A contractor cleans high-speed trains at small depots that have no fixed wash plant. Today two people with poles and hoses take half a shift per side. The contractor needs a mobile washing robot that drives along a parked train on the depot floor and soaps, brushes, rinses and dries one side. One operator works it by radio. It should leave little water on the floor, and the last rinse must be clean water.

Beside the track, the body's lower edge is 0.9 m above the floor. The side leans in 4° below about 2 m, stands upright to 2.6 m, then curves in on a radius of 7.7 m. The robot works wet, with alkaline detergent, above freezing. It must follow ISO 3691-4 for driverless trucks and notice a person lying on the floor. The depot has a mains water hose and 48 V, 40 A chargers.

The maker is a small sheet-metal and machine shop. It has no moulds or press tools, and its frames are welded by hand.

| Target | Value |
|---|---|
| Yearly volume | 12 |
| Size ready to travel through depot doors | at most 3.0 m long, 1.9 m wide, 3.6 m high |
| Mass with water | at most 3,900 kg |
| Brushed in one pass | 0.9 to 3.4 m above the floor |
| Window band dried | 1.9 to 3.3 m |
| Robot's side to train | 0.4 to 0.7 m |
| Force of any brush on the train | 150 N |
| Speed | 0.5 m/s on a clear straight, at least 0.1 m/s washing |
| Floor | 2% slope, 4 mm steps |
| Work per charge | 4 h |
| Recharge | within 8 h |
| Washed per fill of fresh water | at least 300 m |

## Design

**What the train and the depot ask**

Three things conflict: a tall train, a lower doorway, and a heavy head that leans out over one side. I take 3,500 kg with water as the design mass, or 8.6 kN on each wheel when level. Washing on a 2% slope needs about 690 N for rolling (coefficient 0.02), 690 N for the slope and 450 N for three brushes: 1.83 kN.

**Following the side of the train**

1. *Three brushes, not one.* The body's lower edge lies 77 mm further in than its middle (1.1 m × tan 4°). Bristles stand only about 127 mm out of their hubs, so one upright brush would press hard in the middle and hardly at all below. I use a long upright brush, a lower one leaning 4° and a short shoulder brush leaning 8°. At working height they cover 1,760 to 3,510, 835 to 2,057 and 3,324 to 3,844 mm. The upper and lower axes are 472 apart along the train, which leaves 8 mm between 464 mm brushes.

2. *Brush drives.* Even if all 150 N acted as drag, a brush would need 150 × 0.232 = 35 N m. Each 1.1 kW gearmotor gives 80 N m at 120 rpm. The lower brush hangs from two bearings, so nothing stands below it. Its 40 mm shaft sees about 111 N m at the lower bearing, or 18 MPa.

3. *A rubber blade, not an air knife.* The battery has about 3 kWh to spare (decision 9), and even a 2 kW blower would take 8 kWh. The blade's backing follows the 7.7 m curve. A worm gearmotor holds it, with a slip clutch at 80 N m.

**Getting under the door and out to the train**

4. *A telescopic mast.* At working height the head's top is at 3,885 mm, so a fixed mast fails the 3.6 m doorway. A 160 mm square tube slides in a 200 mm one on HDPE pads. The lift has 900 mm of travel, and at full height the pads are still 870 mm apart. The lower brush stays on the fixed mast, so the head sinks past it.

5. *A trapezoidal lift screw, Tr40 × 7.* A ball screw would need its brake to hold the head. This screw's 3.5° lead angle is below the friction angle, so it locks itself. At 8 kN and 50 mm/s, with about 37% efficiency, it takes 1.1 kW of the motor's 1.5. The raised head weighs an estimated 4.3 kN.

6. *A slide for reach.* Closing the gap with the wheels would move 3,500 kg for every correction; the slide moves about 850. Two size 30 rails and a 32 × 10 ball screw give 480 mm of travel. Brush tips reach from 307 to 787 mm beyond the chassis. The drive gives 2 kN, against 450 N from the brushes and about 170 N from the slope.

**Carrying it on an uneven floor**

7. *Four steered, driven wheels.* With car steering, a heading error of 5° swings the robot's end 113 mm toward the train. Four steered wheels let it move sideways without turning. Each wheel gives 80 N m on a 125 mm radius, so four give 2.56 kN. Turning on the spot takes about 0.7 × 12.9 kN × 15 mm = 135 N m; steering gives 200.

8. *Sprung wheel plates.* On rigid mounts a step can leave two diagonal wheels with 17 kN each, and they are rated for 15.7. Four die springs per wheel give 1,284 N/mm, so a 4 mm step moves 1,284 × 4 / 4 = 1.3 kN. With the head fully out and up that makes an estimated 12.9 + 1.3 = 14.2 kN, too much for a wheel rated for 1,400 kg (13.7 kN), so I take one for 1,600 kg. It is no wider, since a wider tyre would widen the fork. The springs stand on 3 mm seats, so their plates meet the frame at 1,284 × 12 = 15.4 kN; on 2 mm seats they would meet it at 14.1.

**Water and energy for a shift**

9. *Two 48 V packs of 10 kWh, low in the chassis.* Brushes 3.3 kW, pumps 0.47 and the 24 V supply 0.48 make 17 kWh in four hours. That leaves 3 kWh for driving and lifting.

10. *Two water circuits.* Spraying takes 14.4 l/min in all. With fresh water only, the roughly 360 usable litres would last 25 minutes, or 180 m at 0.12 m/s. So the far tank feeds only the 6 l/min rinse, and its usable 280 litres last 47 minutes. No used water enters that tank, so the last rinse is clean. At the pumps' 6 bar the rinse would take about 7.3 l/min and end after about 275 m, so the rinse pump and the wash pump each carry a pressure reducer set to 4 bar. A tray under the brushes drains to a waste tank, and filters return that water to the near tank for foam and brushing.

**Keeping people clear**

11. Two laser scanners on opposite corners scan 192 mm above the floor, 8 mm below the top of a lying body. The springs' lean with the head out (5 mm) and a 4 mm step (6 mm at 1 m ahead) can use that up, so the scanners must sit lower before release. Safety edges on both ends lead everything else by 23 mm, except the extended foam rod, which at working height is more than 2.2 m up. From 0.12 m/s the robot stops in 9.8 mm of braking plus 6 mm of reaction (50 ms), so that is its speed beside the train. The 7 mm left of the 23 must cover the edge's switching travel, still to be worked out. It runs at 0.5 m/s only straight along, with 1 m clear ahead.

**Making twelve a year**

- Frame, mast and head: S235 tube and plate, sawn or laser-cut and hand-welded. Rail seats, bearing seats and bush seats are machined after welding.
- Carriage plate: nothing is welded to it, so its milled seats stay true.
- Cabinets and skirts: 3 mm DC01, laser-cut and folded. The hood is 2 mm aluminium 5052, to keep weight off the top. Alkaline detergent attacks bare aluminium, so it needs a coating proved against it.
- Tanks, tray, spray bars, brush cores and squeegee: stainless steel 304, against detergent.
- Axles and gears: C45, turned; the gears are hobbed and their teeth hardened.
- Bought: motors, bearings, rails, screws, brush modules, bellows, pumps, filters, batteries and safety devices.

**Cables and hoses**

- Wheel leads rise through the middle of the slewing rings; pins stop steering at ±100°.
- The head's four leads and three hoses share one 67 mm conduit from a post on the side cabinet. It hangs 1,650 mm free; the head needs about 1,500.
- The lift's and lower brush's leads hang in the well behind the mast.

**Order of assembly and service**

1. Weld the chassis, machine its seats and paint it.
2. Push in the wheel modules from below, then fit the waste tank and batteries.
3. Fit rails, carriage and reach screw.
4. Fit tanks, pumps, control panel, covers and doors.
5. Fit the lift drive, inner mast, outer mast and bellows, then the head frame.
6. Fit brushes, hood, squeegee, foam rod and tray.

Filter bowls come out by the bay cover. Tanks have hand holes under lids. A battery comes out only with its end skirt off.

**Check against the brief**

| Target | Verdict |
|---|---|
| Volume | met: no moulds or press tools needed |
| Travel size | met: 2,720 × about 1,850 × 3,225 mm over edges, handles and tray, with the tray let down to 30° below level and the blade swung in |
| Mass | not shown: 3,500 kg is my design mass, against 3,900; the parts must be added up and the robot weighed |
| Brushed band | met: 835 to 3,844 mm |
| Dry window band | met for reach: 1,705 to 3,700 mm; wiping to be tested |
| Distance to train | met: 307 to 787 mm |
| 150 N per brush | not shown: the lower shaft's 18 MPa reverses at every turn, so its weld to the core disc must be checked for fatigue; control by motor current to be tested |
| Speed | washing met: 0.12 m/s; 0.5 m/s met on paper (230°/s × 125 mm), with the tray let down to 30° below level, where it clears the scanners' plane |
| 2% slope | met: 2.56 kN against 1.83 |
| 4 mm steps | wheel load not shown: with the head fully out and up, an estimated 12.9 + 1.3 = 14.2 kN on a wheel rated for 15.7 leaves under a tenth, before a 2% slope adds its share. It must be weighed there; the springs' plates meet the frame at 15.4. Climbing isn't shown either: two wheels at a step need 17.2 × 0.26 = 4.5 kN, or 6.3 with slope, rolling and brushes, against 2.56 rated and 6.4 at peak, so the wheel drives need more torque in hand |
| 4 h per charge | met on paper: 17 kWh with the brushes at full rating (they need under half), plus 0.9 for driving (1.83 kN × 0.12 m/s × 4 h), of 20; to be tested |
| Recharge | met on paper: 10 kWh / (48 V × 40 A) = 5.2 h, plus tapering |
| 300 m per fill | to be tested: 47 min × 0.12 m/s gives 336 m of rinse at the 4 bar that the reducers hold. The wash circuit lasts as long only if about half the run-off is caught; to be tested |
| ISO 3691-4 | not met yet: the scanners must sit lower (decision 11), and then be tested; the tray's lip stays 410 mm above the floor, so it never cuts the scanners' plane at 192 |

Trade-offs, and what they still ask for:

- The body below 1.7 m isn't wiped. Lowering the blade doesn't help, since its curve then no longer fits.
- The brushes' leans are fixed, so the robot suits this body shape only.
- The long sides have no safety edges; only the scanners guard them. Beside the train I set their field 0.7 m wide, the widest gap, so that a person there stops wheels and slide. Foam drips through that field, and at a narrower gap it reaches under the train, so it is to be tested for false stops.
- The tray goes no lower than 30° below level, even when parked. Hanging, it would reach down to about 110 mm and cut the far scanner's plane, and a scanner stop also cuts the power that lifts it. At 30° its lip is 710 − 600 × sin 30° = 410 mm above the floor, so no field is cut back for it. The price is width: the robot travels about 1.85 m wide, within the 1.9 m limit, and I set the field ahead as wide as the tray.
- The tray ends short of the foam nozzles, so foam that drips there is lost. Is that, at most 2.4 l/min or 0.33 litres per metre of train, little enough for the contractor? No answer is in yet. With only half the run-off caught, about 7 l/min in all would reach the floor, so the brief's "little water" isn't shown until the tray's catch is measured.
- Tipping is estimated to start at a lean of 14° with the head out and up; to be tested.

**Not yet fit to drive beside a train**

The scanner fields have still to be tested and the wheel loads weighed; both hold up its release, as do the scanners' height, the safety edges' switching travel, the step climb and the shaft's weld.

design.py (build123d, millimetres) builds the pieces and their assembly, and ends with product, the parts list, where each made piece names the folder of its shop programs. Its other words: bodies: what moves as one, the first standing still; joins: how the copies of a body hold; joints: a tree, each at 0 in the pose drawn; stops: copies that meet at the end of a range; couples: gears, screws, belts and cables; rolls: how it runs on the floor; springs: their two ends; cables: drawn only; order: each copy with the way it comes from, and how far; show: about six seconds of the product at work; along: threaded on before the wire is fixed; slings: cloth or cord fast to two bodies; yearly: how many are made in a year; spec: the ratings, loads, sizes and flows of such a product; drives: what moves each axis; tools: tool points with their payload; unit: two parts of one bought reducer or screw. Part 1 of 7:

FILE: design.py
"""Mobile train washing robot: a four-wheel-steered battery carrier with a sliding, telescopic brush head.

x points away from the train, y along it, z up. Carriage and head sizes count x from the mast's axis,
and head sizes count z from the hood's lower edge.
"""

import math
from functools import cache

from build123d import *


# ---------------------------------------------------------------- sizes: standard parts and fits
CLEAR = {3: 3.4, 4: 4.5, 5: 5.5, 6: 6.6, 8: 9, 10: 11, 12: 13.5, 16: 17.5}  # ISO 273, medium
ROW_CLEAR = {5: 6.5, 6: 7.5}  # in long rows of screws on the frames
PITCH = {3: 0.5, 4: 0.7, 5: 0.8, 6: 1, 8: 1.25, 10: 1.5, 12: 1.75, 16: 2}
KEYS = {20: (6, 6, 3.5, 50), 22: (6, 6, 3.5, 32), 25: (8, 7, 4, 56), 30: (8, 7, 4, 56)}  # DIN 6885 A by shaft: width, height, depth, length
END_SCREW = {20: 6, 22: 6, 25: 10, 30: 10}  # centre thread by shaft
SLIP, PRESS, LEAD_IN = 0.02, 0.01, 1
WASHERS = {6: (6.4, 12, 1.6), 8: (8.4, 16, 1.6), 10: (10.5, 20, 2), 12: (13, 24, 2.5)}  # ISO 7089: bore, outside, thickness
LOCK_WASHERS = {6: (6.5, 10.8, 1.8), 10: (10.7, 16.6, 2)}  # wedge-locking pairs
CLINCH_HOLE = 8.7  # self-clinching nut M6
SHOULDER_D, SHOULDER_HEAD, SHOULDER_THREAD = 16, (24, 11), (12, 18)  # ISO 7379
STUD_HOLE, STUD_NECK, STUD_HEAD, KEYHOLE = 12.7, 6, 12, 13  # self-clinching keyhole stud, and the hole that hangs on it
KEYHOLE_DROP = (KEYHOLE - STUD_NECK) / 2
GROMMET_HOLE, HOSE_HOLE, DRAIN_HOLE, PANEL_WAY_HOLE, TRUNK_HOLE, HOSE_D = 14, 30, 70, 50, 70, 19
G14, G14_PITCH, G14_L, PORT, PORT_BORE = 13.16, 1.337, 10, (19, 12), 10  # ISO 228 G1/4, and its welding socket
G34, G34_PITCH, DRAIN_SOCKET, G4, G4_PITCH, NECK_H = 26.44, 1.814, (32, 14), 113.03, 2.309, 25  # ISO 228 G3/4 and G4, and their welding fittings
PANEL_THREAD, PANEL_HOLE = 22, 22.5  # IEC 60947-5-1 panel fittings
POWER_THREAD, POWER_HOLE = 32, 32.5  # EN 62444 gland M32 x 1.5
SONAR_THREAD, SONAR_L, SWITCH_THREAD, SWITCH_L = 18, 55, 12, 78  # M18 x 1 and M12 x 1 sensor barrels

# ---------------------------------------------------------------- sizes: frame
HALF_W, HALF_L, CORNER, SKIN = 625, 1300, 50, 3
INNER_W, INNER_L = HALF_W - SKIN, HALF_L - SKIN
DECK_Z, DECK_T = 590, 15
BEAM = (80, 80, 8, 12)  # width, height, wall, corner radius
TUBE, FRAME_POST = (50, 50, 5, 8), (50, 50, 6, 10)
FLOOR_BEAM, FLOOR_BEAM_X = (80, 40, 5, 8), 230
FRAME_L, BEAM_Z = 1240, DECK_Z - DECK_T - BEAM[1] / 2
FRAME_Z = BEAM_Z - BEAM[1] / 2
CROSS_Y, WHEEL_Y, WHEEL_BEAM_Y = 330, 1060, 140  # a wheel beam lies on each side of each pair of wheels
FLOOR_Z, FLOOR_T, FLOOR_L, FLOOR_NECK = 255, 20, 875, 275
POST_X, POST_Y, END_POST_X = INNER_W - FRAME_POST[0] / 2, (-840, -330, 330, 840), 245
SILL, SILL_X, SILL_Z = (100, 50, 6, 10), (-570, 138), 640
CLEAT, CLEAT_L, CLEAT_Z = (50, 50, 6), 60, 28
BATTERY, BATTERY_Y, BATTERY_HOLES, BATTERY_CAN_AT = (410, 850, 235), 795, (240, 700), (-120, 120)
ACCESS_AT, ACCESS_D, ACCESS_PCD = (-130, -120), 190, 220  # over the waste tank's hand hole
DECK_WAYS = {"drain": (-280, -690, DRAIN_HOLE), "near fill": (405, -465, HOSE_HOLE), "far fill": (-320, 590, HOSE_HOLE), "far suction": (-260, 590, HOSE_HOLE),
             "rinse": (470, 520, HOSE_HOLE), "recovery": (330, -200, HOSE_HOLE), "reach": (270, -250, PANEL_THREAD), "tray": (-450, -1095, PANEL_THREAD),
             "near pumps": (490, -148, HOSE_HOLE), "far pumps": (490, 200, HOSE_HOLE), "gap": (303, -855, GROMMET_HOLE), "level": (320, -836, GROMMET_HOLE),
             "stop": (337, -855, GROMMET_HOLE), "fill valve": (395, -800, GROMMET_HOLE)}  # x, y, diameter of hose and cable ways

# ---------------------------------------------------------------- sizes: skirts, cabinets and post
SKIRT_Z, SKIRT_RETURN, SKIRT_RAIL = 150, 1140, (20, 20, 2, 3)
NOTCH, NOTCH_Z = (252, 170), 235
SCANNER_GAP, SCANNER_Z, SCANNER_X, SCANNER_PLATE_T, SCANNER_HOLES = 110, (180, 287), 572, 5, [(-22, -14), (2, -26)]
SCAN_PLANE, SCAN_WINDOW = 192, 16  # under the 200 of a lying body, ISO 3691-4
SCAN_CUT = (800, SCAN_PLANE + SCAN_WINDOW)  # the side skirts are cut back to this y and height, and the beam passes under them
EDGE, EDGE_SCREW_X, EDGE_LEAD_X = (60, 20), (-510, -170, 170, 510), 200  # the safety edge leads scanner and stop button
CORNER_CAP, CORNER_CAP_Z = (64, 45), 130
SKIRT_SCREW_Y, RETURN_SCREW_Y, POST_SCREW_Z = (-1100, -660, -220, 220, 660, 1100), (1170, 1215), 290
HATCH_W, HATCH_Z, HATCH_T = 974, (313, 608), 2
HATCH_SCREWS = [(x, z) for x in (-452, 452) for z in (344, 568)]
HANDLE, HANDLE_AT, HANDLE_STUDS = (68, 108), [(-204, 461), (204, 461)], [(0, -47), (0, 47)]
SOCKET, SOCKET_AT = (78, 92), [(-429, 508), (-429, 402)]
STOP_AT, INLET_AT, LAMP_AT, BEACON_AT = (387, 460), (244, 680), [(-397, 416), (397, 416)], (535, 1220)
SIDE_STOP_AT, ROOF_STOP_AT = (-850, 1200), (560, 900)
GAP_SENSOR_AT, GAP_SENSOR_OUT = (1130, 1545), 8  # ahead of and behind the brushes
ROOF_Z = 1590
WALL_H = ROOF_Z - SKIN - DECK_Z
CABINET_X, CABINET_WALL_X, CABINET_SEAM_X, CABINET_Y, HOUSING_Y = 140, 212, 264, -820, 560
SEAM_STRIP, SEAM_SCREWS = (40, 4, 420), [(CABINET_SEAM_X + 9, 992 + 72 * k) for k in range(6)]
DOORWAY, INLET_WAY = ((425, 555), 1510), (592, INLET_AT[1])  # the cabinet's back is open over the tank's fittings
HOUSING_NOTCHES = [((-510, -370), 720), ((160, 216), 785)]  # over the far tank's drain valve and the control box's glands
ROOF_LID, ROOF_LID_T, ROOF_LID_LIP, ROOF_LID_HOLES, ROOF_LID_AT = (380, 400), 2, 15, 340, [(412, -1065), (-205, 950)]
SIDE_X, SIDE_STEP_X, SIDE_Y, SIDE_Z, SIDE_LIP = 172, 235, (-120, 557), 1655, 35
SIDE_TIE_SCREWS = [(SIDE_X + 16, 1000 + 320 * k) for k in range(3)]
SIDE_DOOR_Z, BAY_ROOF_X = (660, 1120, 1580), 330
DOOR_Y, DOOR_Z, DOOR_LAP = (605, 1215), (660, 1550), 24
DOOR_HANDLE_Y, DOOR_HANDLE_Z, SIDE_STUD_Z, BAY_CLEAT_Z = 200, 1100, 1625, (1080, 1520)
GRIP = (120, 32, 25)  # length, stand-off and width of the control door's grips
AERIAL, AERIAL_AT = (80, 30), (330, 900)  # on the housing's roof
FAN, FAN_HOLE, FAN_AT, OUTLET_AT = 150, 125, (1090, 790), (780, 1420)
POST_W, POST_Y0, POST_Y1, POST_Z = 260, -50, 120, 2040
POST_LID_W, POST_LID_Z = 210, 2060
CONDUIT_D, CONDUIT_BORE, CONDUIT_Y, CONDUIT_Z = 67, 56, 65, 1760  # corrugated conduit NW 56
ELBOW_R, ELBOW_H, ELBOW_T, ELBOW_SOCKET = 80, 38, 4, 30  # the elbows' bend begins behind the wall, so they stay clear of the stowed hood
ELBOW_FLANGE, ELBOW_HOLES, ELBOW_WAY = ((-40, ELBOW_R + ELBOW_SOCKET), 110), (124, 90), ((-27, 57), 62)
CLEATS = {"cabinet right": (-1180, -900), "cabinet back": (260, 380), "bay": (-700, -460), "housing side": (620, 1180),
          "housing end": (-535, 0, 535), "housing back": (-180, 110)}

# ---------------------------------------------------------------- sizes: wheel modules
WHEEL_D, WHEEL_W, WHEEL_X = 250, 70, 445
AXLE_Z, AXLE_D, WHEEL_SEAT, WHEEL_RIM = WHEEL_D / 2, 25, 30, 200
LEG_X, LEG_T, LEG_W = 40, 20, 120
AXLE_BEARING, AXLE_RACE, AXLE_BALLS = (25, 62, 17), 36.6, (55, 11)  # 6305; its row of balls is one band round the inner ring
CAP_D, CAP_T, AXLE_FLOAT = 112, 8, 1  # the bearing under the cap floats this far each way
FORK_Z, FORK_T, FORK_NOSE = 411, 15, (-170, 48)
SLEW = (80, 125, 170, 25, 5)  # bore, race, outside, ring height, offset of the rings
SLEW_INNER_PCD, SLEW_OUTER_PCD, SLEW_DOWEL = 102, 150, (6, 24)
MODULE, RING_TEETH, PINION_TEETH, BACKLASH = 3, 68, 17, 0.1
PINION_X = -MODULE * (RING_TEETH + PINION_TEETH) / 2
RING_H, RING_FLANGE, RING_BORE, RING_PILOT = 36, 14, 110, 130
PINION_Z, PINION_H, STEER_SHAFT, STEER_PILOT, STEER_PCD = 8, 36, 22, 68, 80  # 140 MPa on the key at the peak of 100 N m
STEER_SEAT, DOWEL_SEAT = STEER_PILOT + SLIP, SLEW_DOWEL[0] - PRESS
GUARD_X, GUARD_Y, GUARD_H, GUARD_T = (-166, -103), 39, 41, 2
STEER_RANGE, STOP_PIN, STOP_PIN_REACH = 100, (25, 57), 135
WHEEL_PLATE = (320, 360, 20)
# Each wheel plate floats on four die springs, 1,284 N/mm together: 9.0 kN as drawn and 15.4 kN against the beams
SPRING_TRAVEL, DIE_SPRING, SPRING_FREE, SPRING_RATE, SPRING_SPAN, SPRING_SEAT_T = 5, (20, 40), 89, 321, (144, 150), 3
GUIDE_POST, GUIDE_BUSH_D, POST_SPIGOT, PIN_SPIGOT, SPIGOT_DEPTH, REBOUND_X = (40, 75), 50, 36, 20, 12, 120
GUIDE_BUSH_SEAT, WHEEL_PLATE_TOP = GUIDE_BUSH_D - 0.04, FRAME_Z - SPRING_TRAVEL
WHEEL_PLATE_Z = WHEEL_PLATE_TOP - WHEEL_PLATE[2]
SPRING_FITTED = DECK_Z - DECK_T - WHEEL_PLATE_TOP - SPRING_SEAT_T

# Right-angle gearmotors: gearbox side, thickness, bolt square, bolt, hollow shaft, motor side, motor length
WHEEL_DRIVE = (90, 80, 64, 8, AXLE_D, 80, 225)
REACH_DRIVE = (90, 70, 64, 8, 20, 60, 170)
SQUEEGEE_DRIVE = (90, 70, 64, 8, 20, 60, 215)
TRAY_DRIVE = (90, 70, 64, 10, 20, 60, 155)
BRUSH_DRIVE = (136, 110, 102, 12, 30, 90, 240)
LIFT_DRIVE = (136, 110, 102, 12, 30, 106, 240)
ENCODER_D, ENCODER_H, PLUG_L, PLUG_INSET = 74, 85, 18, 22
# Flange bearings: side, flange, bolt square, bolt, bore, boss, boss height, ring, ring height, set screw
UCF208 = (130, 15, 102, 12, 40, 100, 36, 56, 51, 8)
UCF204 = (86, 12, 64, 10, 20, 62, 25, 32, 33, 6)
FLANGE_HOLE = {12: 16, 10: 12}  # the housings' holes, by bolt; their play lines the bearings up
PILLOW_H, PILLOW_L, PILLOW_BOLTS, PILLOW_FOOT, PILLOW_SLOT = 70, 127, 95, 15, (19, 13)  # UCPH204

# ---------------------------------------------------------------- sizes: reach slide
MAST_X, REACH = -400, (-280, 200)
RAIL_Y, RAIL_X, RAIL, RAIL_PITCH, RAIL_PAD = 330, (-620, 160), (28, 26, 12), 80, (50, 13, 16)  # size 30 profile rail
RAIL_L = RAIL_X[1] - RAIL_X[0]
RAIL_HOLES = [(RAIL_PITCH * (k - 4.5), 0) for k in range(10)]
BLOCK, BLOCK_X, BLOCK_HOLES, BLOCK_THREAD_L, BLOCK_SEAT = (97, 60, 45), (110, 310), 40, 10, (63, 1)
RAIL_Z = DECK_Z + RAIL_PAD[1]
CARRIAGE_Z, CARRIAGE_T, CARRIAGE_X, CARRIAGE_Y = RAIL_Z + BLOCK[2] - BLOCK_SEAT[1], 20, (-270, 355), 480
CARRIAGE_TOP = CARRIAGE_Z + CARRIAGE_T
MOTOR_WAY = ((-90, 75), (-320, 80))  # the lift gearmotor drops through it with the carriage run out
SCREW_Y, SCREW_H, SCREW_D, SCREW_LEAD, SCREW_SEAT = -540, 48, 32, 10, 25
SUPPORT, SUPPORT_X, SUPPORT_HOLES, SUPPORT_SHOULDER, SUPPORT_SINK = (42, 106, 80), (-431, 211), (22, 85), 70, 11  # BK25
SUPPORT_PAD = (50, 110, 12)
SCREW_GUARD_Y, SCREW_GUARD_H, SCREW_GUARD_T, SCREW_GUARD_HOLES = (-630, -600, -495), 112, 2, (-400, -110, 180)
PLATE_DOWEL, PLATE_DOWEL_SEAT, PLATE_DOWEL_HOLE = (10, 24), 10 - PRESS, 10 + SLIP
NUT_HEEL, NUT_HEEL_SCREWS, NUT_HEEL_DOWELS, STOP_HOLES = 110, 32, 80, 36
NUT_X, NUT_PLATE_T, NUT_BODY, NUT_FLANGE, NUT_PCD = 300, 20, (50, 78), (80, 12), 65
REACH_BRACKET_X, REACH_BRACKET_T = 250, 12
STOP_LUG_X, STOP_LUG, BUFFER = 240, (60, 45, 20), (30, 20)
REACH_SWITCHES = [(MAST_X + CARRIAGE_X[1] + REACH[0] + 10, 150), (MAST_X + CARRIAGE_X[1] + REACH[1] - 20, 150)]

# ---------------------------------------------------------------- sizes: mast and lift
LIFT, HEAD_Z = (-660, 240), 1675
CHEEK, CHEEK_X, CHEEK_HOLES, CHEEK_FOOT_HOLES = (290, 150, 25), 130, (-110, 0, 110), (-120, -60, 60, 120)
SCREW_PLATE_HOLES, SCREW_PLATE_SINK, MAST_DOWEL_Y, BEARING_SINK = 110, (15, 9), 125, 3
SCREW_PLATE_Z, SCREW_PLATE_T, MAST_FLANGE_T = CARRIAGE_TOP + CHEEK[1], 25, 15
MAST, INNER_MAST = (200, 200, 8, 16), (160, 160, 6, 12)
MAST_Z = SCREW_PLATE_Z + SCREW_PLATE_T + MAST_FLANGE_T
YOKE_H, YOKE_T, YOKE_W, YOKE_HOLES = 1925, 20, 200, 100
MAST_TOP = HEAD_Z + YOKE_H + LIFT[0]
INNER_Z, INNER_FOOT_T, INNER_CAP_T = 1700, 15, 20
PAD, PAD_HOLES, PAD_PLAY, PAD_SINK, PAD_BEVEL, SHIM_T = 100, 50, 0.4, 7.5, 2, 1  # the shims are picked to set the play and to centre the nut
PAD_T = (MAST[0] - INNER_MAST[0]) / 2 - MAST[2] - PAD_PLAY - SHIM_T
LOWER_PAD_Z, UPPER_PAD_Z = INNER_Z + 70, MAST_TOP - 60
FOOT_Z, SWITCH_GAP, SWITCH_LEAD = INNER_Z - INNER_FOOT_T, 2.5, 20  # the switches trip this far before the stops
LIFT_SWITCHES = [(59, FOOT_Z + LIFT[0] + SWITCH_LEAD), (59, FOOT_Z + LIFT[1] - SWITCH_LEAD)]
LIFT_SWITCH_X = INNER_MAST[0] / 2 + SWITCH_GAP
THRUST_BEARING = (35, 72, 18)  # 30207
SHAFT_SEAL, SEAL_LEAD_IN, SEAL_CAP, SEAL_CAP_PCD = (45, 62, 7), (41.5, 5), (105, 12), 90  # DIN 3760
MAST_DRAIN_X, MAST_DRAIN_D, GREASE_WINDOW_D, GREASE_WINDOW_Z = 82, 10, 60, 1015  # the lift nut's nipple comes to the window with the head down
LIFT_SCREW_D, LIFT_LEAD, LIFT_NUT_BODY, LIFT_NUT_FLANGE, LIFT_NUT_PCD, STOP_DISC = 40, 7, (63, 73), (95, 20), 78, (55, 10)
LIFT_SCREW_TOP = FOOT_Z + LIFT[1] + LIFT_NUT_BODY[1]
BELLOWS_X, BELLOWS_Y, PLEATS, PLEAT_DEPTH, BELLOWS_FLANGE = (-254, 139), 400, 13, 35, 3
BELLOWS_SCREWS = [(x, s * (BELLOWS_Y + 14)) for x in (-170, 100) for s in (-1, 1)]
BACK_X, BACK_TOP, STRAP_Z, STRAP, STRAP_R, STRAP_EAR, STRAP_Y = (140, 220), 1950, 1390, (8, 60), 12, 75, BELLOWS_Y + 14
COVER_FOOT, COVER_FOOT_HOLES = (70, 8), (-375, -125, 125, 375)
BACK_WAYS = [(200, 960), (256, 960)]  # below the lowered head
JUNCTION, JUNCTION_HOLES, JUNCTION_GLANDS, CARRIAGE_BOX_AT = (160, 100, 60), 180, (-56, -28, 0, 28, 56), (-20, 256)

# ---------------------------------------------------------------- sizes: head and hood
HOOD_Y, HOOD_BACK, HOOD_H, HOOD_T = 520, 290, 2080, 2
HOOD_EDGE = [(-387, 0), (-319, 700), (-319, 1250), (-380, HOOD_H)]  # follows the train's side
CAP_LINE = [(HOOD_BACK, HOOD_H), (HOOD_BACK, 2115), (80, 2166), (-150, 2192), (-386, 2192)]
HEAD_Y, HEAD_BACK = HOOD_Y - HOOD_T - TUBE[0] / 2, HOOD_BACK - HOOD_T - TUBE[0] / 2
HEAD_SPAN = HEAD_Y - TUBE[0] / 2
UPRIGHT, UPRIGHT_X, UPRIGHT_H, NUT_STRIP = (150, 50, 5, 8), -230, 2105, (130, 30, 10)
HEAD_BAY = (UPRIGHT_X + UPRIGHT[0] / 2, HEAD_BACK - TUBE[0] / 2)
RING_HEIGHTS = (TUBE[1] / 2, YOKE_H - TUBE[1] / 2)
HOOD_SCREW_H, HOOD_SEAM_Y, CAP_SCREW_H = (150, 750, 1350, 1950), 20, 2093
HOOD_LAMP_AT, TIE_SCREWS = (134, 1960), [(110, 1790), (200, 1790)]
ELBOW_AT, ELBOW_DIP = (250, 1060), 15  # its mouth points to the near end, and this far down
WINDOW, WINDOW_AT, COVER, COVER_FLANGE, COVER_AT = (240, 230), (125, 1225), (168, 240, 30), 20, (-122, 1220)
COVER_SCREWS = [(COVER_AT[0] + a * (COVER[0] + COVER_FLANGE) / 2, COVER_AT[1] + b * 105) for a in (-1, 1) for b in (-1, 1)]
BRUSH_WAY, HEAD_BOX_AT = (-110, -447), (-40, 1220)
SPRAY_BAR, SPRAY_X, SPRAY_Y, SPRAY_H, SPRAY_INLET_H = (30, 30, 4, 5), -285, 440, (200, 1845), 1420
SPRAY_TURN = (25, 0)  # the near bar rinses between the upper brush and the squeegee, and the far bar wets the brushes
NOZZLE_H, NOZZLE_L, SPRAY_CAP_W, SPRAY_CAP_T, SPRAY_CAP_HOLE = [250 + 515 * k for k in range(4)], 53, 40, 4, 32
NOZZLE_BORE = 1.2  # 1.5 l/min at 4 bar
SPRAY_SCREW_H = (SPRAY_H[0] - SPRAY_CAP_HOLE, SPRAY_H[1] + SPRAY_CAP_HOLE)

# ---------------------------------------------------------------- sizes: brushes
BRUSH_X, BRUSH_Y, BRUSH_R, BRUSH_MODULE, BRUSH_SHAFT = -500, 236, 232, 175, 40
UPPER_COLOURS, LOWER_COLOURS, SHOULDER_COLOURS = "wbwbwbwbwb", "bbwbwwb", "bwb"  # from the driven end
CORE, CORE_EXTRA, CORE_KEY, CORE_DISC, CORE_PLUG_T = (88.9, 3), 25, (12, 6), (130, 15), 10
COLLAR, CORE_SPIGOT = (125, 20), (82.7, 10)
CORE_DRAIN_X, CORE_DRAIN_D = 35, 6
DRIVE_ARM_T, DRIVE_ARM_R, DRIVE_ARM_TURN, TOP_ARM_T, TOP_ARM_W, TOP_ARM_HOLES = 15, 95, 45, 15, 140, 80
TOP_PAD, JOURNAL_L = (34, 120, 12), 94
UPPER_NECK, LOWER_NECK, SHOULDER_NECK = 85, 243, 70  # gearbox face to core disc
TORQUE_ARM_L, TORQUE_ARM_T, TORQUE_BUSH = 150, 10, (26, 32, 5)  # the bush's neck, flange and flange height
ARM_Z, ARM_X, ARM, ARM_PLATE, ARM_HOLES, LOWER_TILT = 2200, -400, (120, 120, 5, 10), (200, 20), (110, 140), 4
BRACKET, BRACKET_T, BRACKET_R, BRACKET_WEB = (160, 150, 160), 8, 10, 90
TORQUE_POST, LOWER_DRIVE_GAP = (50, 25), 28  # the lower gearbox rides this far above its bracket
DRIVE_COVER_X, DRIVE_COVER_Z, DRIVE_COVER_LEAN, DRIVE_COVER_T = (-390, -240), (2230, 2385, 2430), 28, 2
SHOULDER_X, SHOULDER_H, SHOULDER_TILT = -518, 1565, 8  # the short top brush's gearbox face, and its lean toward the train
DRIVE_ARM_L = UPRIGHT_X - TUBE[0] / 2 - BRUSH_X
SHOULDER_ARM_L = DRIVE_ARM_L + 40  # both brushes lead the squeegee's backing by 50

# ---------------------------------------------------------------- sizes: squeegee
SWING = (0, 90)
BAR, BAR_H, BAR_PLUG_T = (50, 50, 2, 4), (125, 1874), 6
BAR_VENT_D, BAR_VENT_H = 6, (140, 770, 1270)  # the lowest one drains the bar
STUB_D, STUB_SPIGOT, STUB_COLLAR, STUB_FACE, DRIVE_STUB_L, PIVOT_STUB_L = 20, (23.8, 6), (30, 8), 30, 97, 68
SLEEVE_SCREW_Z = -16
PILLOW_AT_H = 73
SQUEEGEE_DRIVE_H = BAR_H[1] + BAR_PLUG_T + STUB_FACE
SQUEEGEE_WAY = (UPRIGHT_X + SQUEEGEE_DRIVE[0] / 2 + SQUEEGEE_DRIVE[6] - PLUG_INSET, SQUEEGEE_DRIVE_H + SQUEEGEE_DRIVE[1] / 2)
SWING_BRACKET, SWING_BRACKET_R, SWING_BRACKET_HOLES = (100, 122, 160), 15, [(-30, 2030), (30, 2030)]
SWING_ARMS = [(385, 372), (1115, 372), (1825, 425)]  # height, reach to the middle of the pad
SWING_ARM_T, SWING_ARM_Y, SWING_ARM_ROOT, SWING_ARM_NECK, SWING_PAD, SWING_PAD_HOLES = 8, -205, 46, 16, 46, 26
BLADE_X, BLADE_H, BLADE_KNEE, BLADE_R = -452, (30, 2025), 900, 7700
BACKING_W, BACKING_T, BLADE_W, BLADE_T, BLADE_GRIP = 40, 3, 85, 5, 28
BLADE_SCREW_H, BLADE_SCREW_PAIR = [65 + 148 * k for k in range(14)], 13

# ---------------------------------------------------------------- sizes: foam rod
FOAM_STROKE, ROD_X, ROD_H, CYLINDER_H = 850, 145, 1170, 1255
ROD_TUBE, ROD_INNER, ROD_MOUTH, ROD_BLOCK_T = (60, 3), (40, 3), 760, 12
ROD_BRACKET_H, ROD_BRACKET_T, ROD_KEY, ROD_KEYWAY = (1080, 1360), 8, (6, 3), (6.1, 23.4)
BUSH_L, BUSH_FLANGE, BUSH_NOSE, BUSH_PCD, PISTON_L, PISTON_PIN = 55, (88, 12), 15, 76, 140, (6, 50)
CYLINDER, CYLINDER_HOLES, CYLINDER_BOSS, CYLINDER_ROD, CYLINDER_MOTOR = (54, 950), 38, 35, 20, 160  # ISO 15552 size 40 face
ROD_HEAD_Y, ROD_HEAD_T, FOAM_BAR_X, FOAM_BAR_H = ROD_MOUTH + BUSH_NOSE, 10, 190, (700, 1890)
FOAM_HOSE_H, FOAM_INLET_H, FOAM_BEADS, FOAM_BEAD = (735, 1295, 1855), 1030, 21, 25
FOAM_PLATE_X, FOAM_PLATE_H, FOAM_PLATE_T = (130, 260, 350), (690, 1250, 1330, 1920), 2
RIB, RIB_AT, RIB_HOLES = (25, 6, 480), (147, 940), (-210, -70, 70, 210)

# ---------------------------------------------------------------- sizes: tray
TRAY_X, TRAY_Z, TRAY_TILT, TRAY_RANGE = -455, 710, 3, (-33, 8)  # down to 30 degrees below level, clear of the scanners' plane
TROUGH_Y, TROUGH_X, TROUGH_Z, TROUGH_WALLS, TROUGH_END_T = (-1150, 480), (-428, CARRIAGE_X[0]), 643, (52, 117), 12
SPINE = (30, 30, 3, 4)
PAN_Y = (TROUGH_Y[0] - TROUGH_END_T + STUB_FACE, TROUGH_Y[1] + TROUGH_END_T - STUB_FACE)
PAN_X, PAN_T, PAN_RIM, LIP_X, LIP_T, LIP_GRIP = (-360, 45), 3, 35, -600, 6, 30
LIP_FINGER = (150, 70, 30)  # length, and width at root and tip, of the fingers that hold the lip up
LIP_SCREW_Y = [190 * (k - 4) for k in range(9)]
TROUGH_LUG, TROUGH_LUG_Y, TROUGH_LUG_HOLES = (90, 44, 12), 455, (30, 68)
OUTRIGGER_Y, OUTRIGGER_Z, OUTRIGGER_D, OUTRIGGER_X, OUTRIGGER_LUG_T = -1255, 661, 30, (-392, 330), 15
SLEEVE, SLEEVE_X, GUIDE, GUIDE_HOLES = (40, 40, 2, 4), (-397, 137), (78, 64, 65), (54, 44)
GUIDE_BORE = OUTRIGGER_D + 1

# ---------------------------------------------------------------- sizes: water
TANK_T, TANK_FLOOR_T, TANK_EAR, SPIGOT_D, SPIGOT_BORE, SPIGOT_L, DRAIN_D, DRAIN_BORE = 3, 5, 28, 13, 9, 30, 32, 25
OVERFLOW, OVERFLOW_R, OVERFLOW_H, OUTFALL_D, HAND_HOLE, VENT_D = (25, 1.5), 50, (55, 825), 36, 98, 9
OVERFLOW_HOLE, SUMP_BORE, SUMP_H = OVERFLOW[0] + 0.3, 20, 20
# Tanks: middle, size, holes in the near and far walls as (x, height, bore), level sensor and hand hole on the lid
NEAR_TANK = ((395, -1065), (340, 320, 900), [],
             [(65, 55, SPIGOT_BORE), (120, 870, SPIGOT_BORE), (70, 870, SPIGOT_BORE), (35, OVERFLOW_H[1], OVERFLOW_HOLE), (125, SUMP_H, SUMP_BORE)], (-75, 80), (20, -30))
FAR_TANK = ((-205, 950), (710, 530, 900),
            [(-115, 870, SPIGOT_BORE), (-55, 55, SPIGOT_BORE), (-175, OVERFLOW_H[1], OVERFLOW_HOLE), (-235, SUMP_H, SUMP_BORE)], [], (250, -150), (0, 0))
WASTE_X = -175
WASTE_TANK = ((WASTE_X, 0), (720, 500, 175), [(-105, 140, DRAIN_BORE), (240, 30, SPIGOT_BORE)], [], (250, -100), (ACCESS_AT[0] - WASTE_X, ACCESS_AT[1]))
WASTE_SUMP_AT, STANDPIPE_AT, STANDPIPE_L = (-290, 0), (-290, 180), 180
INLET_ELBOW = (25, 45)  # from the end of the inlet's neck to the tail's axis, and on to its tip
PUMP_X, PUMP_Y, PUMP, PUMP_HOLES, PUMP_PORTS = 480, (-360, -230, -25, 95), (240, 110, 125), (180, 90), (-90, -45)
REDUCER, SPRAY_PUMPS = (38, 95), (1, 3)  # diameter, and how far it raises the outlet; the wash pump and the rinse pump have one
FILTER_AT, FILTER_D, FILTER_Z = [(250, -725), (535, -530)], 130, (728, 1140, 1195)  # staggered: each bowl drops 130 and comes out by the bay cover
STAND_AT, SHELF_T = (420, -630), 8
FILTER_PORTS, FILTER_HOLES = [(-38, -30), (-38, 30)], [(25, -30), (25, 30)]
SOFTENER_AT, SOFTENER, CAN_AT, CAN = (345, 300), (190, 760), (530, 388), (170, 200, 420)
RISER_X, RISER_OFF, RISER_CLIP_Z, RISER_CLIP_EAR = 258, 22, (1115, 1440), 26
VALVES, VALVE_X, VALVE_Z = (70, 215, 70), (265, 330, 395), 1150
FILL_VALVE_L, FILL_VALVE_AT, FILL_PORTS = 150, (475, -730), (-32, 32)

# ---------------------------------------------------------------- sizes: control panel, as (y, z) on its face
BOX_X, BOX_Y, BOX_H, BOX_CLEAT_Z = (157, 617), (580, 1246), 989, (630, 1400)  # the control box, seal-welded to the deck
BOX_DRAIN_AT, COAX_SOCKET = (500, 700), 15
GASKET, GASKET_INSET = (12, 11), 2  # the foam on the door and under the roof is squeezed to 8
PANEL_X, PANEL_Y, PANEL_H, PANEL_LIP, PANEL_T = 218, (587, 1239), 960, 35, 4
DRIVER, DRIVER_AT, HEAD_DRIVER_AT = (60, 180, 120), [(740 + 72 * k, 930) for k in range(6)], [(740, 1260), (812, 1260)]
# Panel gear: width, height, depth, places
PANEL_GEAR = {"Main fuse": (50, 70, 80, [(640, 705)]), "Isolator": (64, 70, 80, [(640, 805)]),
              "Contactor": (60, 70, 70, [(640, 905), (640, 1005)]), "Bus block": (520, 40, 60, [(890, 1095)]),
              "Terminal strip": (190, 40, 40, [(790, 720)]), "Converter": (110, 150, 70, [(1130, 1250)]),
              "Safety controller": (68, 110, 120, [(634, 1250)]), "Edge evaluator": (26, 110, 110, [(691, 1250)]), "Controller": (150, 100, 80, [(960, 1250)]),
              "Radio receiver": (80, 110, 45, [(1130, 1470)]), "Control fuse": (26, 70, 60, [(691, 1005)]),
              "Pump relays": (100, 40, 45, [(975, 695)]), "Branch fuses": (100, 40, 60, [(1130, 1370)])}
ISOLATOR_AT, ISOLATOR_SHAFT_X = PANEL_GEAR["Isolator"][3][0], 600
PANEL_WAYS, WELL_GLANDS = [(948, 756), (660, 1490)], [(188, 700), (188, 755)]
# In the deck, as (x, y): a gland for each battery lead and each motor lead, and a membrane for each lead of the terminal strip
BATTERY_GLANDS = {(side, pole): (238 + 35 * pole, 640 - 18 * side) for side in (-1, 1) for pole in (0, 1)}
MOTOR_GLANDS = {(k, channel): (PANEL_X + 60 + 35 * channel, y) for k, y in ((0, 732), (1, 804), (2, 860), (4, 1020), (5, 1092)) for channel in (0, 1)}
LANE_X, ENTRY, ENTRY_HOLES = 238, (36, 228, 8), 210
STRIP_WAYS = [(LANE_X - 6 + 10 * (k % 2), 702 + 9 * k) for k in range(20)]
ENTRY_AT = (LANE_X, (STRIP_WAYS[0][1] + STRIP_WAYS[-1][1]) / 2)
BRUSH_LEAD = 16  # 10 mm2
TRUNK_WAY, TRUNK_ENTRY_HOLE, TRUNK_LEADS, TRUNK_PCD = (480, 1500), 63, {"brush": BRUSH_LEAD, "shoulder": BRUSH_LEAD, "drives": 9, "signals": 9}, 30
BOARD, BOARD_HOLES, BOARD_AT, STANDOFF_L = (120, 80, 1.6), (110, 70), (960, 1430), 12


# ---------------------------------------------------------------- features
CUT, MIDDLE = Mode.SUBTRACT, [(0, 0)]
AXES = {"x": (1, 0, 0), "y": (0, 1, 0), "z": (0, 0, 1)}


def grid(w, h=None, at=(0, 0)):
    """The four corners of a bolt rectangle."""
    return [(at[0] + a * w / 2, at[1] + b * (h or w) / 2) for a in (-1, 1) for b in (-1, 1)]


def ring(pcd, count, start=0, at=(0, 0)):
    """A bolt circle."""
    turns = [math.radians(start + 360 * k / count) for k in range(count)]
    return [(at[0] + pcd / 2 * math.cos(a), at[1] + pcd / 2 * math.sin(a)) for a in turns]


def about(size, middle=0):
    return middle - size / 2, middle + size / 2


def mid(span):
    return (span[0] + span[-1]) / 2


def size(span):
    return span[-1] - span[0]


def outline(*corners):
    """A sketch through corners (u, v), or (u, v, radius) where they are rounded."""
    with BuildSketch() as sketch:
        Polygon(*[c[:2] for c in corners], align=None)
        for radius in sorted({c[2] for c in corners if len(c) > 2}):
            spots = [c[:2] for c in corners if c[2:] == (radius,)]
            fillet([v for v in sketch.vertices() if any(math.dist((v.X, v.Y), s) < 1e-4 for s in spots)], radius)
    return sketch.sketch


def folded(path, t, r=None):
    """The section of a sheet whose one face follows path, with its thickness on the left and bends of inner radius r."""
    r, points = r or t, [Vector(p) for p in path]
    ways = [(b - a).normalized() for a, b in zip(points, points[1:])]
    face, back = [], []
    for point, a, b in zip(points, ways[:1] + ways, ways + ways[-1:]):
        inside = point + Vector(-a.Y - b.Y, a.X + b.X) * (t / (1 + a.dot(b)))
        turn = a.cross(b).Z
        radii = ((), ()) if abs(turn) < 1e-9 else ((r + t,), (r,)) if turn > 0 else ((r,), (r + t,))
        face.append((point.X, point.Y, *radii[0]))
        back.append((inside.X, inside.Y, *radii[1]))
    return outline(*face, *back[::-1])


def prism(sketch, axis, span, mode=Mode.ADD):
    """Extrudes a sketch along an axis; its (u, v) are (y, z), (x, z) or (x, y)."""
    plane = {"x": Plane.YZ.offset(span[0]), "y": Plane.XZ.offset(-span[0]), "z": Plane.XY.offset(span[0])}[axis]
    extrude(plane * sketch, amount=size(span), dir=AXES[axis], mode=mode)


def block(x, y, z, mode=Mode.ADD):
    with Locations((mid(x), mid(y), mid(z))):
        Box(abs(size(x)), abs(size(y)), abs(size(z)), mode=mode)


def slab(axis, w, h, r, span, at=MIDDLE, mode=Mode.ADD):
    """A rectangle with round corners, extruded."""
    with BuildSketch() as sketch:
        with Locations(*at):
            RectangleRounded(w, h, r)
    prism(sketch.sketch, axis, span, mode)


def boss(axis, d, span, at=MIDDLE, mode=Mode.ADD):
    with BuildSketch() as sketch:
        with Locations(*at):
            Circle(d / 2)
    prism(sketch.sketch, axis, span, mode)


def holes(axis, d, span, at=MIDDLE):
    boss(axis, d, span, at, CUT)


def blind_threads(axis, d, span, at=MIDDLE):
    """Tapped over span, and drilled three pitches further."""
    holes(axis, d, span, at)
    holes(axis, round(d - PITCH[d] + 0.001, 1), (span[1], span[1] + math.copysign(3 * PITCH[d], size(span))), at)


def slots(axis, length, w, span, at, turn=0):
    with BuildSketch() as sketch:
        with Locations(*at):
            SlotOverall(length, w, rotation=turn)
    prism(sketch.sketch, axis, span, CUT)


def hexagon(flats, span, mode=Mode.ADD):
    with BuildSketch() as sketch:
        RegularPolygon(flats / 2, 6, major_radius=False)
    prism(sketch.sketch, "z", span, mode)


def box_tube(axis, section, span):
    w, h, wall, r = section
    slab(axis, w, h, r, span)
    slab(axis, w - 2 * wall, h - 2 * wall, r - wall, span, mode=CUT)


def pipe(axis, section, span):
    boss(axis, section[0], span)
    holes(axis, section[0] - 2 * section[1], span)


def turned(*profile, mode=Mode.ADD):
    """A body of revolution about z through (diameter, z)."""
    revolve(Plane.XZ * outline(*[(d / 2, z) for d, z in profile]), Axis.Z, mode=mode)


def keyseat(d, z):
    """The seat of a parallel key on the +x side of a shaft along z."""
    w, _, depth, length = KEYS[d]
    slots("x", length, w, (d / 2 - depth, d), [(0, z)], 90)


def keyway(d, span):
    w, h, depth, _ = KEYS[d]
    block((0, d / 2 - depth + h + 0.3), about(w), span, CUT)


def gear_teeth(teeth):
    """Involute teeth of 20 degrees, the first one on +x."""
    pitch, angle = MODULE * teeth / 2, math.radians(20)
    base, tip, root = pitch * math.cos(angle), pitch + MODULE, pitch - 1.25 * MODULE
    involute = lambda a: math.tan(a) - a
    half = lambda r: (math.pi * MODULE / 2 - BACKLASH) / (2 * pitch) + involute(angle) - involute(math.acos(min(base / r, 1)))
    spot = lambda r, a: (r * math.cos(a), r * math.sin(a))
    start = max(base, root)
    radii = (start, start + 0.4 * (tip - start), tip)
    with BuildSketch() as sketch:
        with BuildLine():
            for k in range(teeth):
                a, step = 2 * math.pi * k / teeth, 2 * math.pi / teeth
                for side in (-1, 1):
                    ThreePointArc(*[spot(r, a + side * half(r)) for r in radii])
                    if root < start:
                        Line(spot(root, a + side * half(root)), spot(start, a + side * half(start)))
                ThreePointArc(spot(tip, a - half(tip)), spot(tip, a), spot(tip, a + half(tip)))
                ThreePointArc(spot(root, a + half(root)), spot(root, a + step / 2), spot(root, a + step - half(root)))
        make_face()
    return sketch.sketch


# ---------------------------------------------------------------- standard parts
@cache
def cap_screw(d, length):
    head = {3: 5.5, 4: 7, 5: 8.5, 6: 10, 8: 13, 10: 16, 12: 18}[d]
    with BuildPart() as part:
        turned((0, -length), (d - 1.2, -length), (d, 0.6 - length), (d, 0), (head, 0), (head, 0.9 * d), (0.9 * head, d), (0, d))
        hexagon(0.8 * d, (0.45 * d, d), CUT)
    return part.part


@cache
def button_screw(d, length):
    head, high = {4: 7.6, 5: 9.5, 6: 10.5}[d], 0.55 * d
    with BuildPart() as part:
        turned((0, -length), (d - 1.2, -length), (d, 0.6 - length), (d, 0), (head, 0), (head, 0.15 * high), (0.9 * head, 0.4 * high), (0.45 * head, high), (0, high))
        hexagon(0.6 * d, (0.35 * high, high), CUT)
    return part.part


@cache
def set_screw(d, length):
    with BuildPart() as part:
        turned((0, -length), (d - 1.2, -length), (d, 0.6 - length), (d, 0), (0, 0))
        hexagon(d / 2, (-0.4 * d, 0), CUT)
    return part.part


@cache
def shoulder_screw(length):
    (head, high), (d, thread_l), shank = SHOULDER_HEAD, SHOULDER_THREAD, SHOULDER_D - SLIP
    with BuildPart() as part:
        turned((0, -length - thread_l), (d - 2, -length - thread_l), (d, 1 - length - thread_l), (d, -length), (shank, -length), (shank, 0), (head, 0), (head, high), (0, high))
        hexagon(8, (high / 2, high), CUT)
    return part.part


def dowel(d, length):
    with BuildPart() as part:
        turned((0, 0), (0.8 * d, 0), (d, 0.1 * d), (d, length - 0.1 * d), (0.8 * d, length), (0, length))
    return part.part


@cache
def make_door_stud():
    """Pressed in from behind a sheet that ends at z = 0; the door hangs on it while its screws are out."""
    with BuildPart() as part:
        turned((0, -SKIN - 1), (15, -SKIN - 1), (15, -SKIN), (STUD_HOLE, -SKIN), (STUD_HOLE, 0), (STUD_NECK, 0), (STUD_NECK, 8), (STUD_HEAD, 8), (STUD_HEAD, 9), (STUD_HEAD - 4, 11), (0, 11))
    return part.part


NUTS = {4: (7, 3.2), 5: (8, 4.7), 8: (13, 6.8), 12: (18, 10.8)}  # across flats, height


@cache
def lock_nut(d):
    (flats, high), top = NUTS[d], {4: 5, 5: 6.2, 8: 9.2, 12: 14.4}[d]
    with BuildPart() as part:
        hexagon(flats, (0, high))
        turned((0, high), (0.94 * flats, high), (0.8 * flats, top), (0, top))
        holes("z", d, (0, top))
    return part.part


@cache
def make_clinch_nut():
    with BuildPart() as part:
        turned((6, -0.9), (CLINCH_HOLE, -0.9), (CLINCH_HOLE, 0), (11, 0), (11, 4), (6, 4))
    return part.part


@cache
def key(d):
    w, h, _, length = KEYS[d]
    with BuildPart() as part:
        with BuildSketch(Plane.YZ):
            SlotOverall(length, w, rotation=90)
        extrude(amount=h)
    return part.part


def bush(bore, outside, span):
    with BuildPart() as part:
        boss("z", outside, span)
        holes("z", bore, span)
    return part.part


@cache
def washer(d):
    return bush(*WASHERS[d][:2], (0, WASHERS[d][2]))


@cache
def lock_washer(d):
    return bush(*LOCK_WASHERS[d][:2], (0, LOCK_WASHERS[d][2]))


def grommet(t, d=GROMMET_HOLE):
    """For a wall from z = -t to 0."""
    bore, lip = d - 5, d + 3
    with BuildPart() as part:
        turned((bore, 2), (lip, 2), (lip, 0), (d, 0), (d, -t), (d + 1.2, -t), (d - 1, -t - 3), (bore, -t - 3))
    return part.part


@cache
def make_hood_grommet():
    return grommet(HOOD_T)


@cache
def make_hose_grommet():
    return grommet(SKIN, HOSE_HOLE)


@cache
def make_deck_grommet():
    return grommet(DECK_T, HOSE_HOLE)


@cache
def make_lead_grommet():
    return grommet(DECK_T)


@cache
def make_drain_grommet():
    return grommet(DECK_T, DRAIN_HOLE)


@cache
def make_panel_grommet():
    return grommet(PANEL_T, PANEL_WAY_HOLE)


@cache
def make_trunk_grommet():
    """It spans the side cabinet's wall, the gap and the housing's wall."""
    return grommet(HOUSING_Y - SIDE_Y[1] + 2 * SKIN, TRUNK_HOLE)


def gearmotor(drive, encoder=False, plug=1):
    """The case of a right-angle gearmotor: its face on z = 0, its motor along +x, its plug toward +y or -y, or (0) on its end."""
    side, t, square, bolt, bore, motor, length = drive
    end = side / 2 + length
    with BuildPart() as part:
        slab("z", side, side, 8, (0, t))
        slab("y", side - 4 * bolt - 8, t - 24, 4, (-side / 2, 3 - side / 2), [(0, t / 2)], CUT)
        boss("x", motor - 8, (side / 2, side / 2 + 14), [(0, t / 2)])
        slab("x", motor, motor, 4, (side / 2 + 14, side / 2 + 26), [(0, t / 2)])
        slab("x", motor - 4, motor - 4, motor / 5, (side / 2 + 26, end - 2 * PLUG_INSET), [(0, t / 2)])
        slab("x", motor, motor, 8, (end - 2 * PLUG_INSET, end), [(0, t / 2)])
        if plug:
            boss("y", 22, (plug * motor / 2, plug * (motor / 2 + PLUG_L)), [(end - PLUG_INSET, t / 2)])
        else:
            boss("x", 22, (end, end + PLUG_L), [(0, t / 2)])
        if encoder:
            turned((0, t), (ENCODER_D, t), (ENCODER_D, t + 14), (ENCODER_D - 12, t + 18), (ENCODER_D - 12, t + ENCODER_H - 40),
                   (ENCODER_D, t + ENCODER_H - 36), (ENCODER_D, t + ENCODER_H - 4), (ENCODER_D - 8, t + ENCODER_H), (0, t + ENCODER_H))
            holes("z", 8, (t + ENCODER_H - 4, t + ENCODER_H), ring(50, 4, 45))
        holes("z", bore + 14.1, (0, t + 2))
        holes("z", CLEAR[bolt], (0, t), grid(square))
    return part.part


def hollow_shaft(drive):
    t, bore = drive[1], drive[4]
    with BuildPart() as part:
        turned((bore + 1, 0), (bore + 8.4, 0), (bore + 8.4, 2), (bore + 14, 2), (bore + 14, t), (bore, t), (bore, 0.5))
        keyway(bore, (0, t))
    return part.part


def locking_sleeve(drive):
    """A hollow shaft whose neck reaches through the bracket and takes a set screw."""
    t, bore, neck = drive[1], drive[4], STUB_COLLAR[1] - STUB_FACE
    with BuildPart() as part:
        turned((bore + 1, neck), (bore + 14, neck), (bore + 14, t), (bore, t), (bore, neck + 0.5))
        keyway(bore, (neck, t))
        holes("x", 6, (-bore, 0), [(0, SLEEVE_SCREW_Z)])
    return part.part


def flange_housing(unit):
    side, t, square, bolt, _, hub, hub_h, race, _, _ = unit
    with BuildPart() as part:
        slab("z", side, side, (side - square) / 2, (0, t))
        turned((0, t), (hub, t), (hub - 4, hub_h - 3), (hub - 10, hub_h), (0, hub_h))
        holes("z", race + 0.1, (0, hub_h))
        holes("z", FLANGE_HOLE[bolt], (0, t), grid(square))
    return part.part


def bearing_insert(unit):
    bore, race, high, screw = unit[4], *unit[7:]
    with BuildPart() as part:
        pipe("z", (race, (race - bore) / 2), (2, high))
        holes("x", screw, (0, race), [(0, high - screw / 2 - 1)])
    return part.part


def panel_stem(reach=26):
    """The M22 neck and the terminal of a panel fitting whose head stands on z = 0."""
    turned((0, 0), (PANEL_THREAD, 0), (PANEL_THREAD, -14), (18, -14), (18, -reach), (0, -reach))


def thin_nut(d, flats, high):
    with BuildPart() as part:
        hexagon(flats, (0, high))
        holes("z", d, (0, high))
    return part.part


@cache
def make_panel_nut():
    return thin_nut(PANEL_THREAD, 28, 6)


@cache
def make_sensor_nut():
    return thin_nut(SONAR_THREAD, 24, 4)


@cache
def make_switch_nut():
    return thin_nut(SWITCH_THREAD, 17, 4)


@cache
def make_shaft_disc():
    return bush(CLEAR[10], 38, (0, 5))


@cache
def make_small_shaft_disc():
    return bush(CLEAR[6], 30, (0, 4))


# ---------------------------------------------------------------- frame
MODULE_AT = [(a * WHEEL_X, b * WHEEL_Y) for b in (-1, 1) for a in (-1, 1)]
BATTERY_SCREWS = [p for s in (-1, 1) for p in grid(*BATTERY_HOLES, (0, s * BATTERY_Y))]
ACCESS_SCREWS = ring(ACCESS_PCD, 4, 45, ACCESS_AT)
SCREW_GUARD_SCREWS = [(x, SCREW_GUARD_Y[0] + 12) for x in SCREW_GUARD_HOLES]
ENTRY_SCREWS = [(ENTRY_AT[0], y) for y in about(ENTRY_HOLES, ENTRY_AT[1])]
OUTFALLS = [(tank[0][0] + u, tank[0][1] + side * (tank[1][1] / 2 + OVERFLOW_R))
            for tank in (NEAR_TANK, FAR_TANK) for side, ports in zip((-1, 1), tank[2:4]) for u, _, bore in ports if bore == OVERFLOW_HOLE]
PUMP_SCREWS = [p for y in PUMP_Y for p in grid(*PUMP_HOLES, (PUMP_X, y))]
VESSEL_SCREWS = [(x, y + s * reach) for (x, y), reach in ((SOFTENER_AT, SOFTENER[0] / 2 + 16), (CAN_AT, CAN[1] / 2 + 16)) for s in (-1, 1)]
GUIDE_X = SLEEVE_X[0] - GUIDE[0] / 2


def tank_screws(tank, at=None):
    (w, l, _), middle = tank[1], at or tank[0]
    return grid(w - 160, l + TANK_EAR, middle)

def plan(x, y, inset=0):
    """The plan between x and y, with the chamfers of the body's corners where it reaches them."""
    corners = []
    for a, b, turn in ((0, 0, 1), (1, 0, -1), (1, 1, 1), (0, 1, -1)):
        sa, sb = 2 * a - 1, 2 * b - 1
        u, v = x[a] - sa * inset, y[b] - sb * inset
        corners += [(u, v - sb * CORNER), (u - sa * CORNER, v)][::turn] if (abs(x[a]), abs(y[b])) == (HALF_W, HALF_L) else [(u, v)]
    return outline(*corners)


@cache
def make_deck():
    through = (0, DECK_T)
    with BuildPart() as part:
        prism(plan((-HALF_W, HALF_W), (-HALF_L, HALF_L), SKIN + 1), "z", through)
        holes("z", ACCESS_D, through, [ACCESS_AT])
        holes("z", OUTFALL_D, through, OUTFALLS)
        slab("z", ENTRY[0] - 12, ENTRY[1] - 40, 5, through, [ENTRY_AT], CUT)
        holes("z", PANEL_THREAD, through, [*BATTERY_GLANDS.values(), *MOTOR_GLANDS.values(), BOX_DRAIN_AT])
        for x, y, d in DECK_WAYS.values():
            holes("z", d, through, [(x, y)])
        holes("z", 6, through, ACCESS_SCREWS + PUMP_SCREWS + VESSEL_SCREWS + SCREW_GUARD_SCREWS + ENTRY_SCREWS)
        holes("z", 8, through, tank_screws(NEAR_TANK) + tank_screws(FAR_TANK))
        holes("z", SWITCH_THREAD, through, REACH_SWITCHES)
    return part.part


@cache
def make_side_beam():
    with BuildPart() as part:
        box_tube("y", BEAM, (-FRAME_L, FRAME_L))
        holes("x", 6, (0, BEAM[0]), [(y, 0) for y in (*SKIRT_SCREW_Y, *RETURN_SCREW_Y, *[-y for y in RETURN_SCREW_Y])])
    return part.part


@cache
def make_cross_beam():
    with BuildPart() as part:
        box_tube("x", BEAM, about(2 * (INNER_W - BEAM[0])))
    return part.part


@cache
def make_wheel_beam():
    with BuildPart() as part:
        box_tube("x", BEAM, about(2 * (INNER_W - BEAM[0])))
        holes("z", GUIDE_BUSH_SEAT, about(BEAM[1]), [(x, 0) for x in about(2 * WHEEL_X)])
        holes("z", SHOULDER_THREAD[0], (-BEAM[1], 0), [(x, 0) for x in about(2 * (WHEEL_X - REBOUND_X))])
    return part.part


@cache
def make_frame_post():
    with BuildPart() as part:
        box_tube("z", FRAME_POST, (0, FRAME_Z - FLOOR_Z))
        holes("x", 6, (0, FRAME_POST[0]), [(0, POST_SCREW_Z - FLOOR_Z)])
    return part.part


@cache
def make_floor():
    w, through = INNER_W - 1, (0, FLOOR_T)
    half = [(FLOOR_NECK, -FRAME_L, 5), (FLOOR_NECK, -FLOOR_L, 20), (w, -FLOOR_L, 5), (w, FLOOR_L, 5), (FLOOR_NECK, FLOOR_L, 20), (FLOOR_NECK, FRAME_L, 5)]
    with BuildPart() as part:
        prism(outline(*half, *[(-x, -y, r) for x, y, r in half]), "z", through)
        holes("z", CLEAR[10], through, BATTERY_SCREWS)
        holes("z", CLEAR[8], through, tank_screws(WASTE_TANK))
        block(about(OUTFALL_D + 4, OUTFALLS[0][0]), (-FLOOR_L, OUTFALLS[0][1]), through, CUT)
        holes("z", OUTFALL_D + 4, through, OUTFALLS)
        holes("z", DRAIN_HOLE, through, [(WASTE_X + u, v) for u, v in (WASTE_SUMP_AT, STANDPIPE_AT)])
    return part.part


@cache
def make_floor_beam():
    with BuildPart() as part:
        box_tube("y", FLOOR_BEAM, about(2 * FRAME_L - 20))
    return part.part


@cache
def make_sill():
    with BuildPart() as part:
        box_tube("x", SILL, about(size(SILL_X)))
        holes("z", 6, (0, SILL[1]), grid(*GUIDE_HOLES, (GUIDE_X - mid(SILL_X), OUTRIGGER_Y + INNER_L - SILL[0] / 2)))
    return part.part


@cache
def make_cleat():
    w, h, t = CLEAT
    with BuildPart() as part:
        prism(outline((0, 0), (w, 0), (w, t), (t, t), (t, h), (0, h)), "x", about(CLEAT_L))
        holes("y", 6, (0, t), [(0, CLEAT_Z)])
    return part.part


@cache
def make_battery():
    w, l, h = BATTERY
    with BuildPart() as part:
        slab("z", w - 8, l - 8, 8, (0, h - 25))
        slab("z", w, l, 12, (h - 25, h))
        boss("y", 36, (-l / 2 - 15, 0), [(0, 180)])  # power plug
        boss("y", 15, (-l / 2 - 15, 0), [BATTERY_CAN_AT])  # M12 CAN plug
        boss("y", 24, (0, l / 2 + 6), [(-120, 150)])  # charging plug
        holes("z", 10, (0, 25), grid(*BATTERY_HOLES))
    return part.part


@cache
def make_access_cover():
    with BuildPart() as part:
        boss("z", ACCESS_PCD + 24, (0, SKIN))
        holes("z", CLEAR[6], (0, SKIN), ring(ACCESS_PCD, 4, 45))
    return part.part


# ---------------------------------------------------------------- skirts; the end skirts' origin is on the floor under their face
def end_path(depth):
    return [(-HALF_W, depth), (-HALF_W, CORNER), (CORNER - HALF_W, 0), (HALF_W - CORNER, 0), (HALF_W, CORNER), (HALF_W, depth)]


def end_skirt(top):
    prism(folded(end_path(HALF_L - SKIRT_RETURN), SKIN), "z", (SKIRT_Z, top))
    prism(outline((-NOTCH[0], SKIRT_Z), (NOTCH[0], SKIRT_Z), (NOTCH[1], NOTCH_Z), (-NOTCH[1], NOTCH_Z)), "y", (0, SKIN), CUT)
    block((HALF_W - SCANNER_GAP, HALF_W), (0, SCANNER_GAP), (SKIRT_Z, SCANNER_Z[1]), CUT)
    block((INNER_W, HALF_W), (0, HALF_L), (SKIRT_Z, SCAN_CUT[1]), CUT)
    holes("x", CLEAR[6], (-HALF_W, HALF_W), [(HALF_L - y, BEAM_Z) for y in RETURN_SCREW_Y])


@cache
def make_near_skirt():
    with BuildPart() as part:
        end_skirt(SILL_Z)
        block((CABINET_X, HALF_W), (0, HALF_L), (DECK_Z, SILL_Z), CUT)
        slab("y", HATCH_W - 130, size(HATCH_Z) - 75, 10, (0, SKIN), [(0, mid(HATCH_Z) - 10)], CUT)
        holes("y", 50, (0, SKIN), SOCKET_AT)
        holes("y", CLINCH_HOLE, (0, SKIN), HATCH_SCREWS)
    return part.part


@cache
def make_far_skirt():
    with BuildPart() as part:
        end_skirt(DECK_Z)
        holes("y", PANEL_HOLE, (0, SKIN), LAMP_AT)
    return part.part


@cache
def make_skirt_corner():
    """Closes the skirt below the scanner's window."""
    with BuildPart() as part:
        prism(folded([(HALF_W - SCANNER_GAP, 0), *end_path(SCANNER_GAP)[3:]], SKIN), "z", (SKIRT_Z, SCANNER_Z[0]))
    return part.part


@cache
def make_corner_cap():
    """On the skirt's chamfer, it covers the end of the skirt rail."""
    with BuildPart() as part:
        slab("y", *CORNER_CAP, 2, (-SKIN, 0), [(0, CORNER_CAP[1] / 2)])
    return part.part


SIDE_SKIRT_SCREWS = [(y, BEAM_Z) for y in SKIRT_SCREW_Y] + [(y, POST_SCREW_Z) for y in POST_Y]


@cache
def make_side_skirt():
    (y0, y1), (cut_y, cut_z) = about(2 * SKIRT_RETURN - 2), SCAN_CUT
    with BuildPart() as part:
        prism(outline((y0, cut_z), (cut_y, cut_z), (cut_y + cut_z - SKIRT_Z, SKIRT_Z), (y1, SKIRT_Z), (y1, DECK_Z), (y0, DECK_Z)), "x", (0, SKIN))
        holes("x", ROW_CLEAR[6], (0, SKIN), SIDE_SKIRT_SCREWS)
    return part.part


@cache
def make_skirt_rail():
    with BuildPart() as part:
        box_tube("x", SKIRT_RAIL, about(2 * (HALF_W - CORNER)))
        holes("y", ROW_CLEAR[5], about(SKIRT_RAIL[0]), [(x, 0) for x in EDGE_SCREW_X])
    return part.part
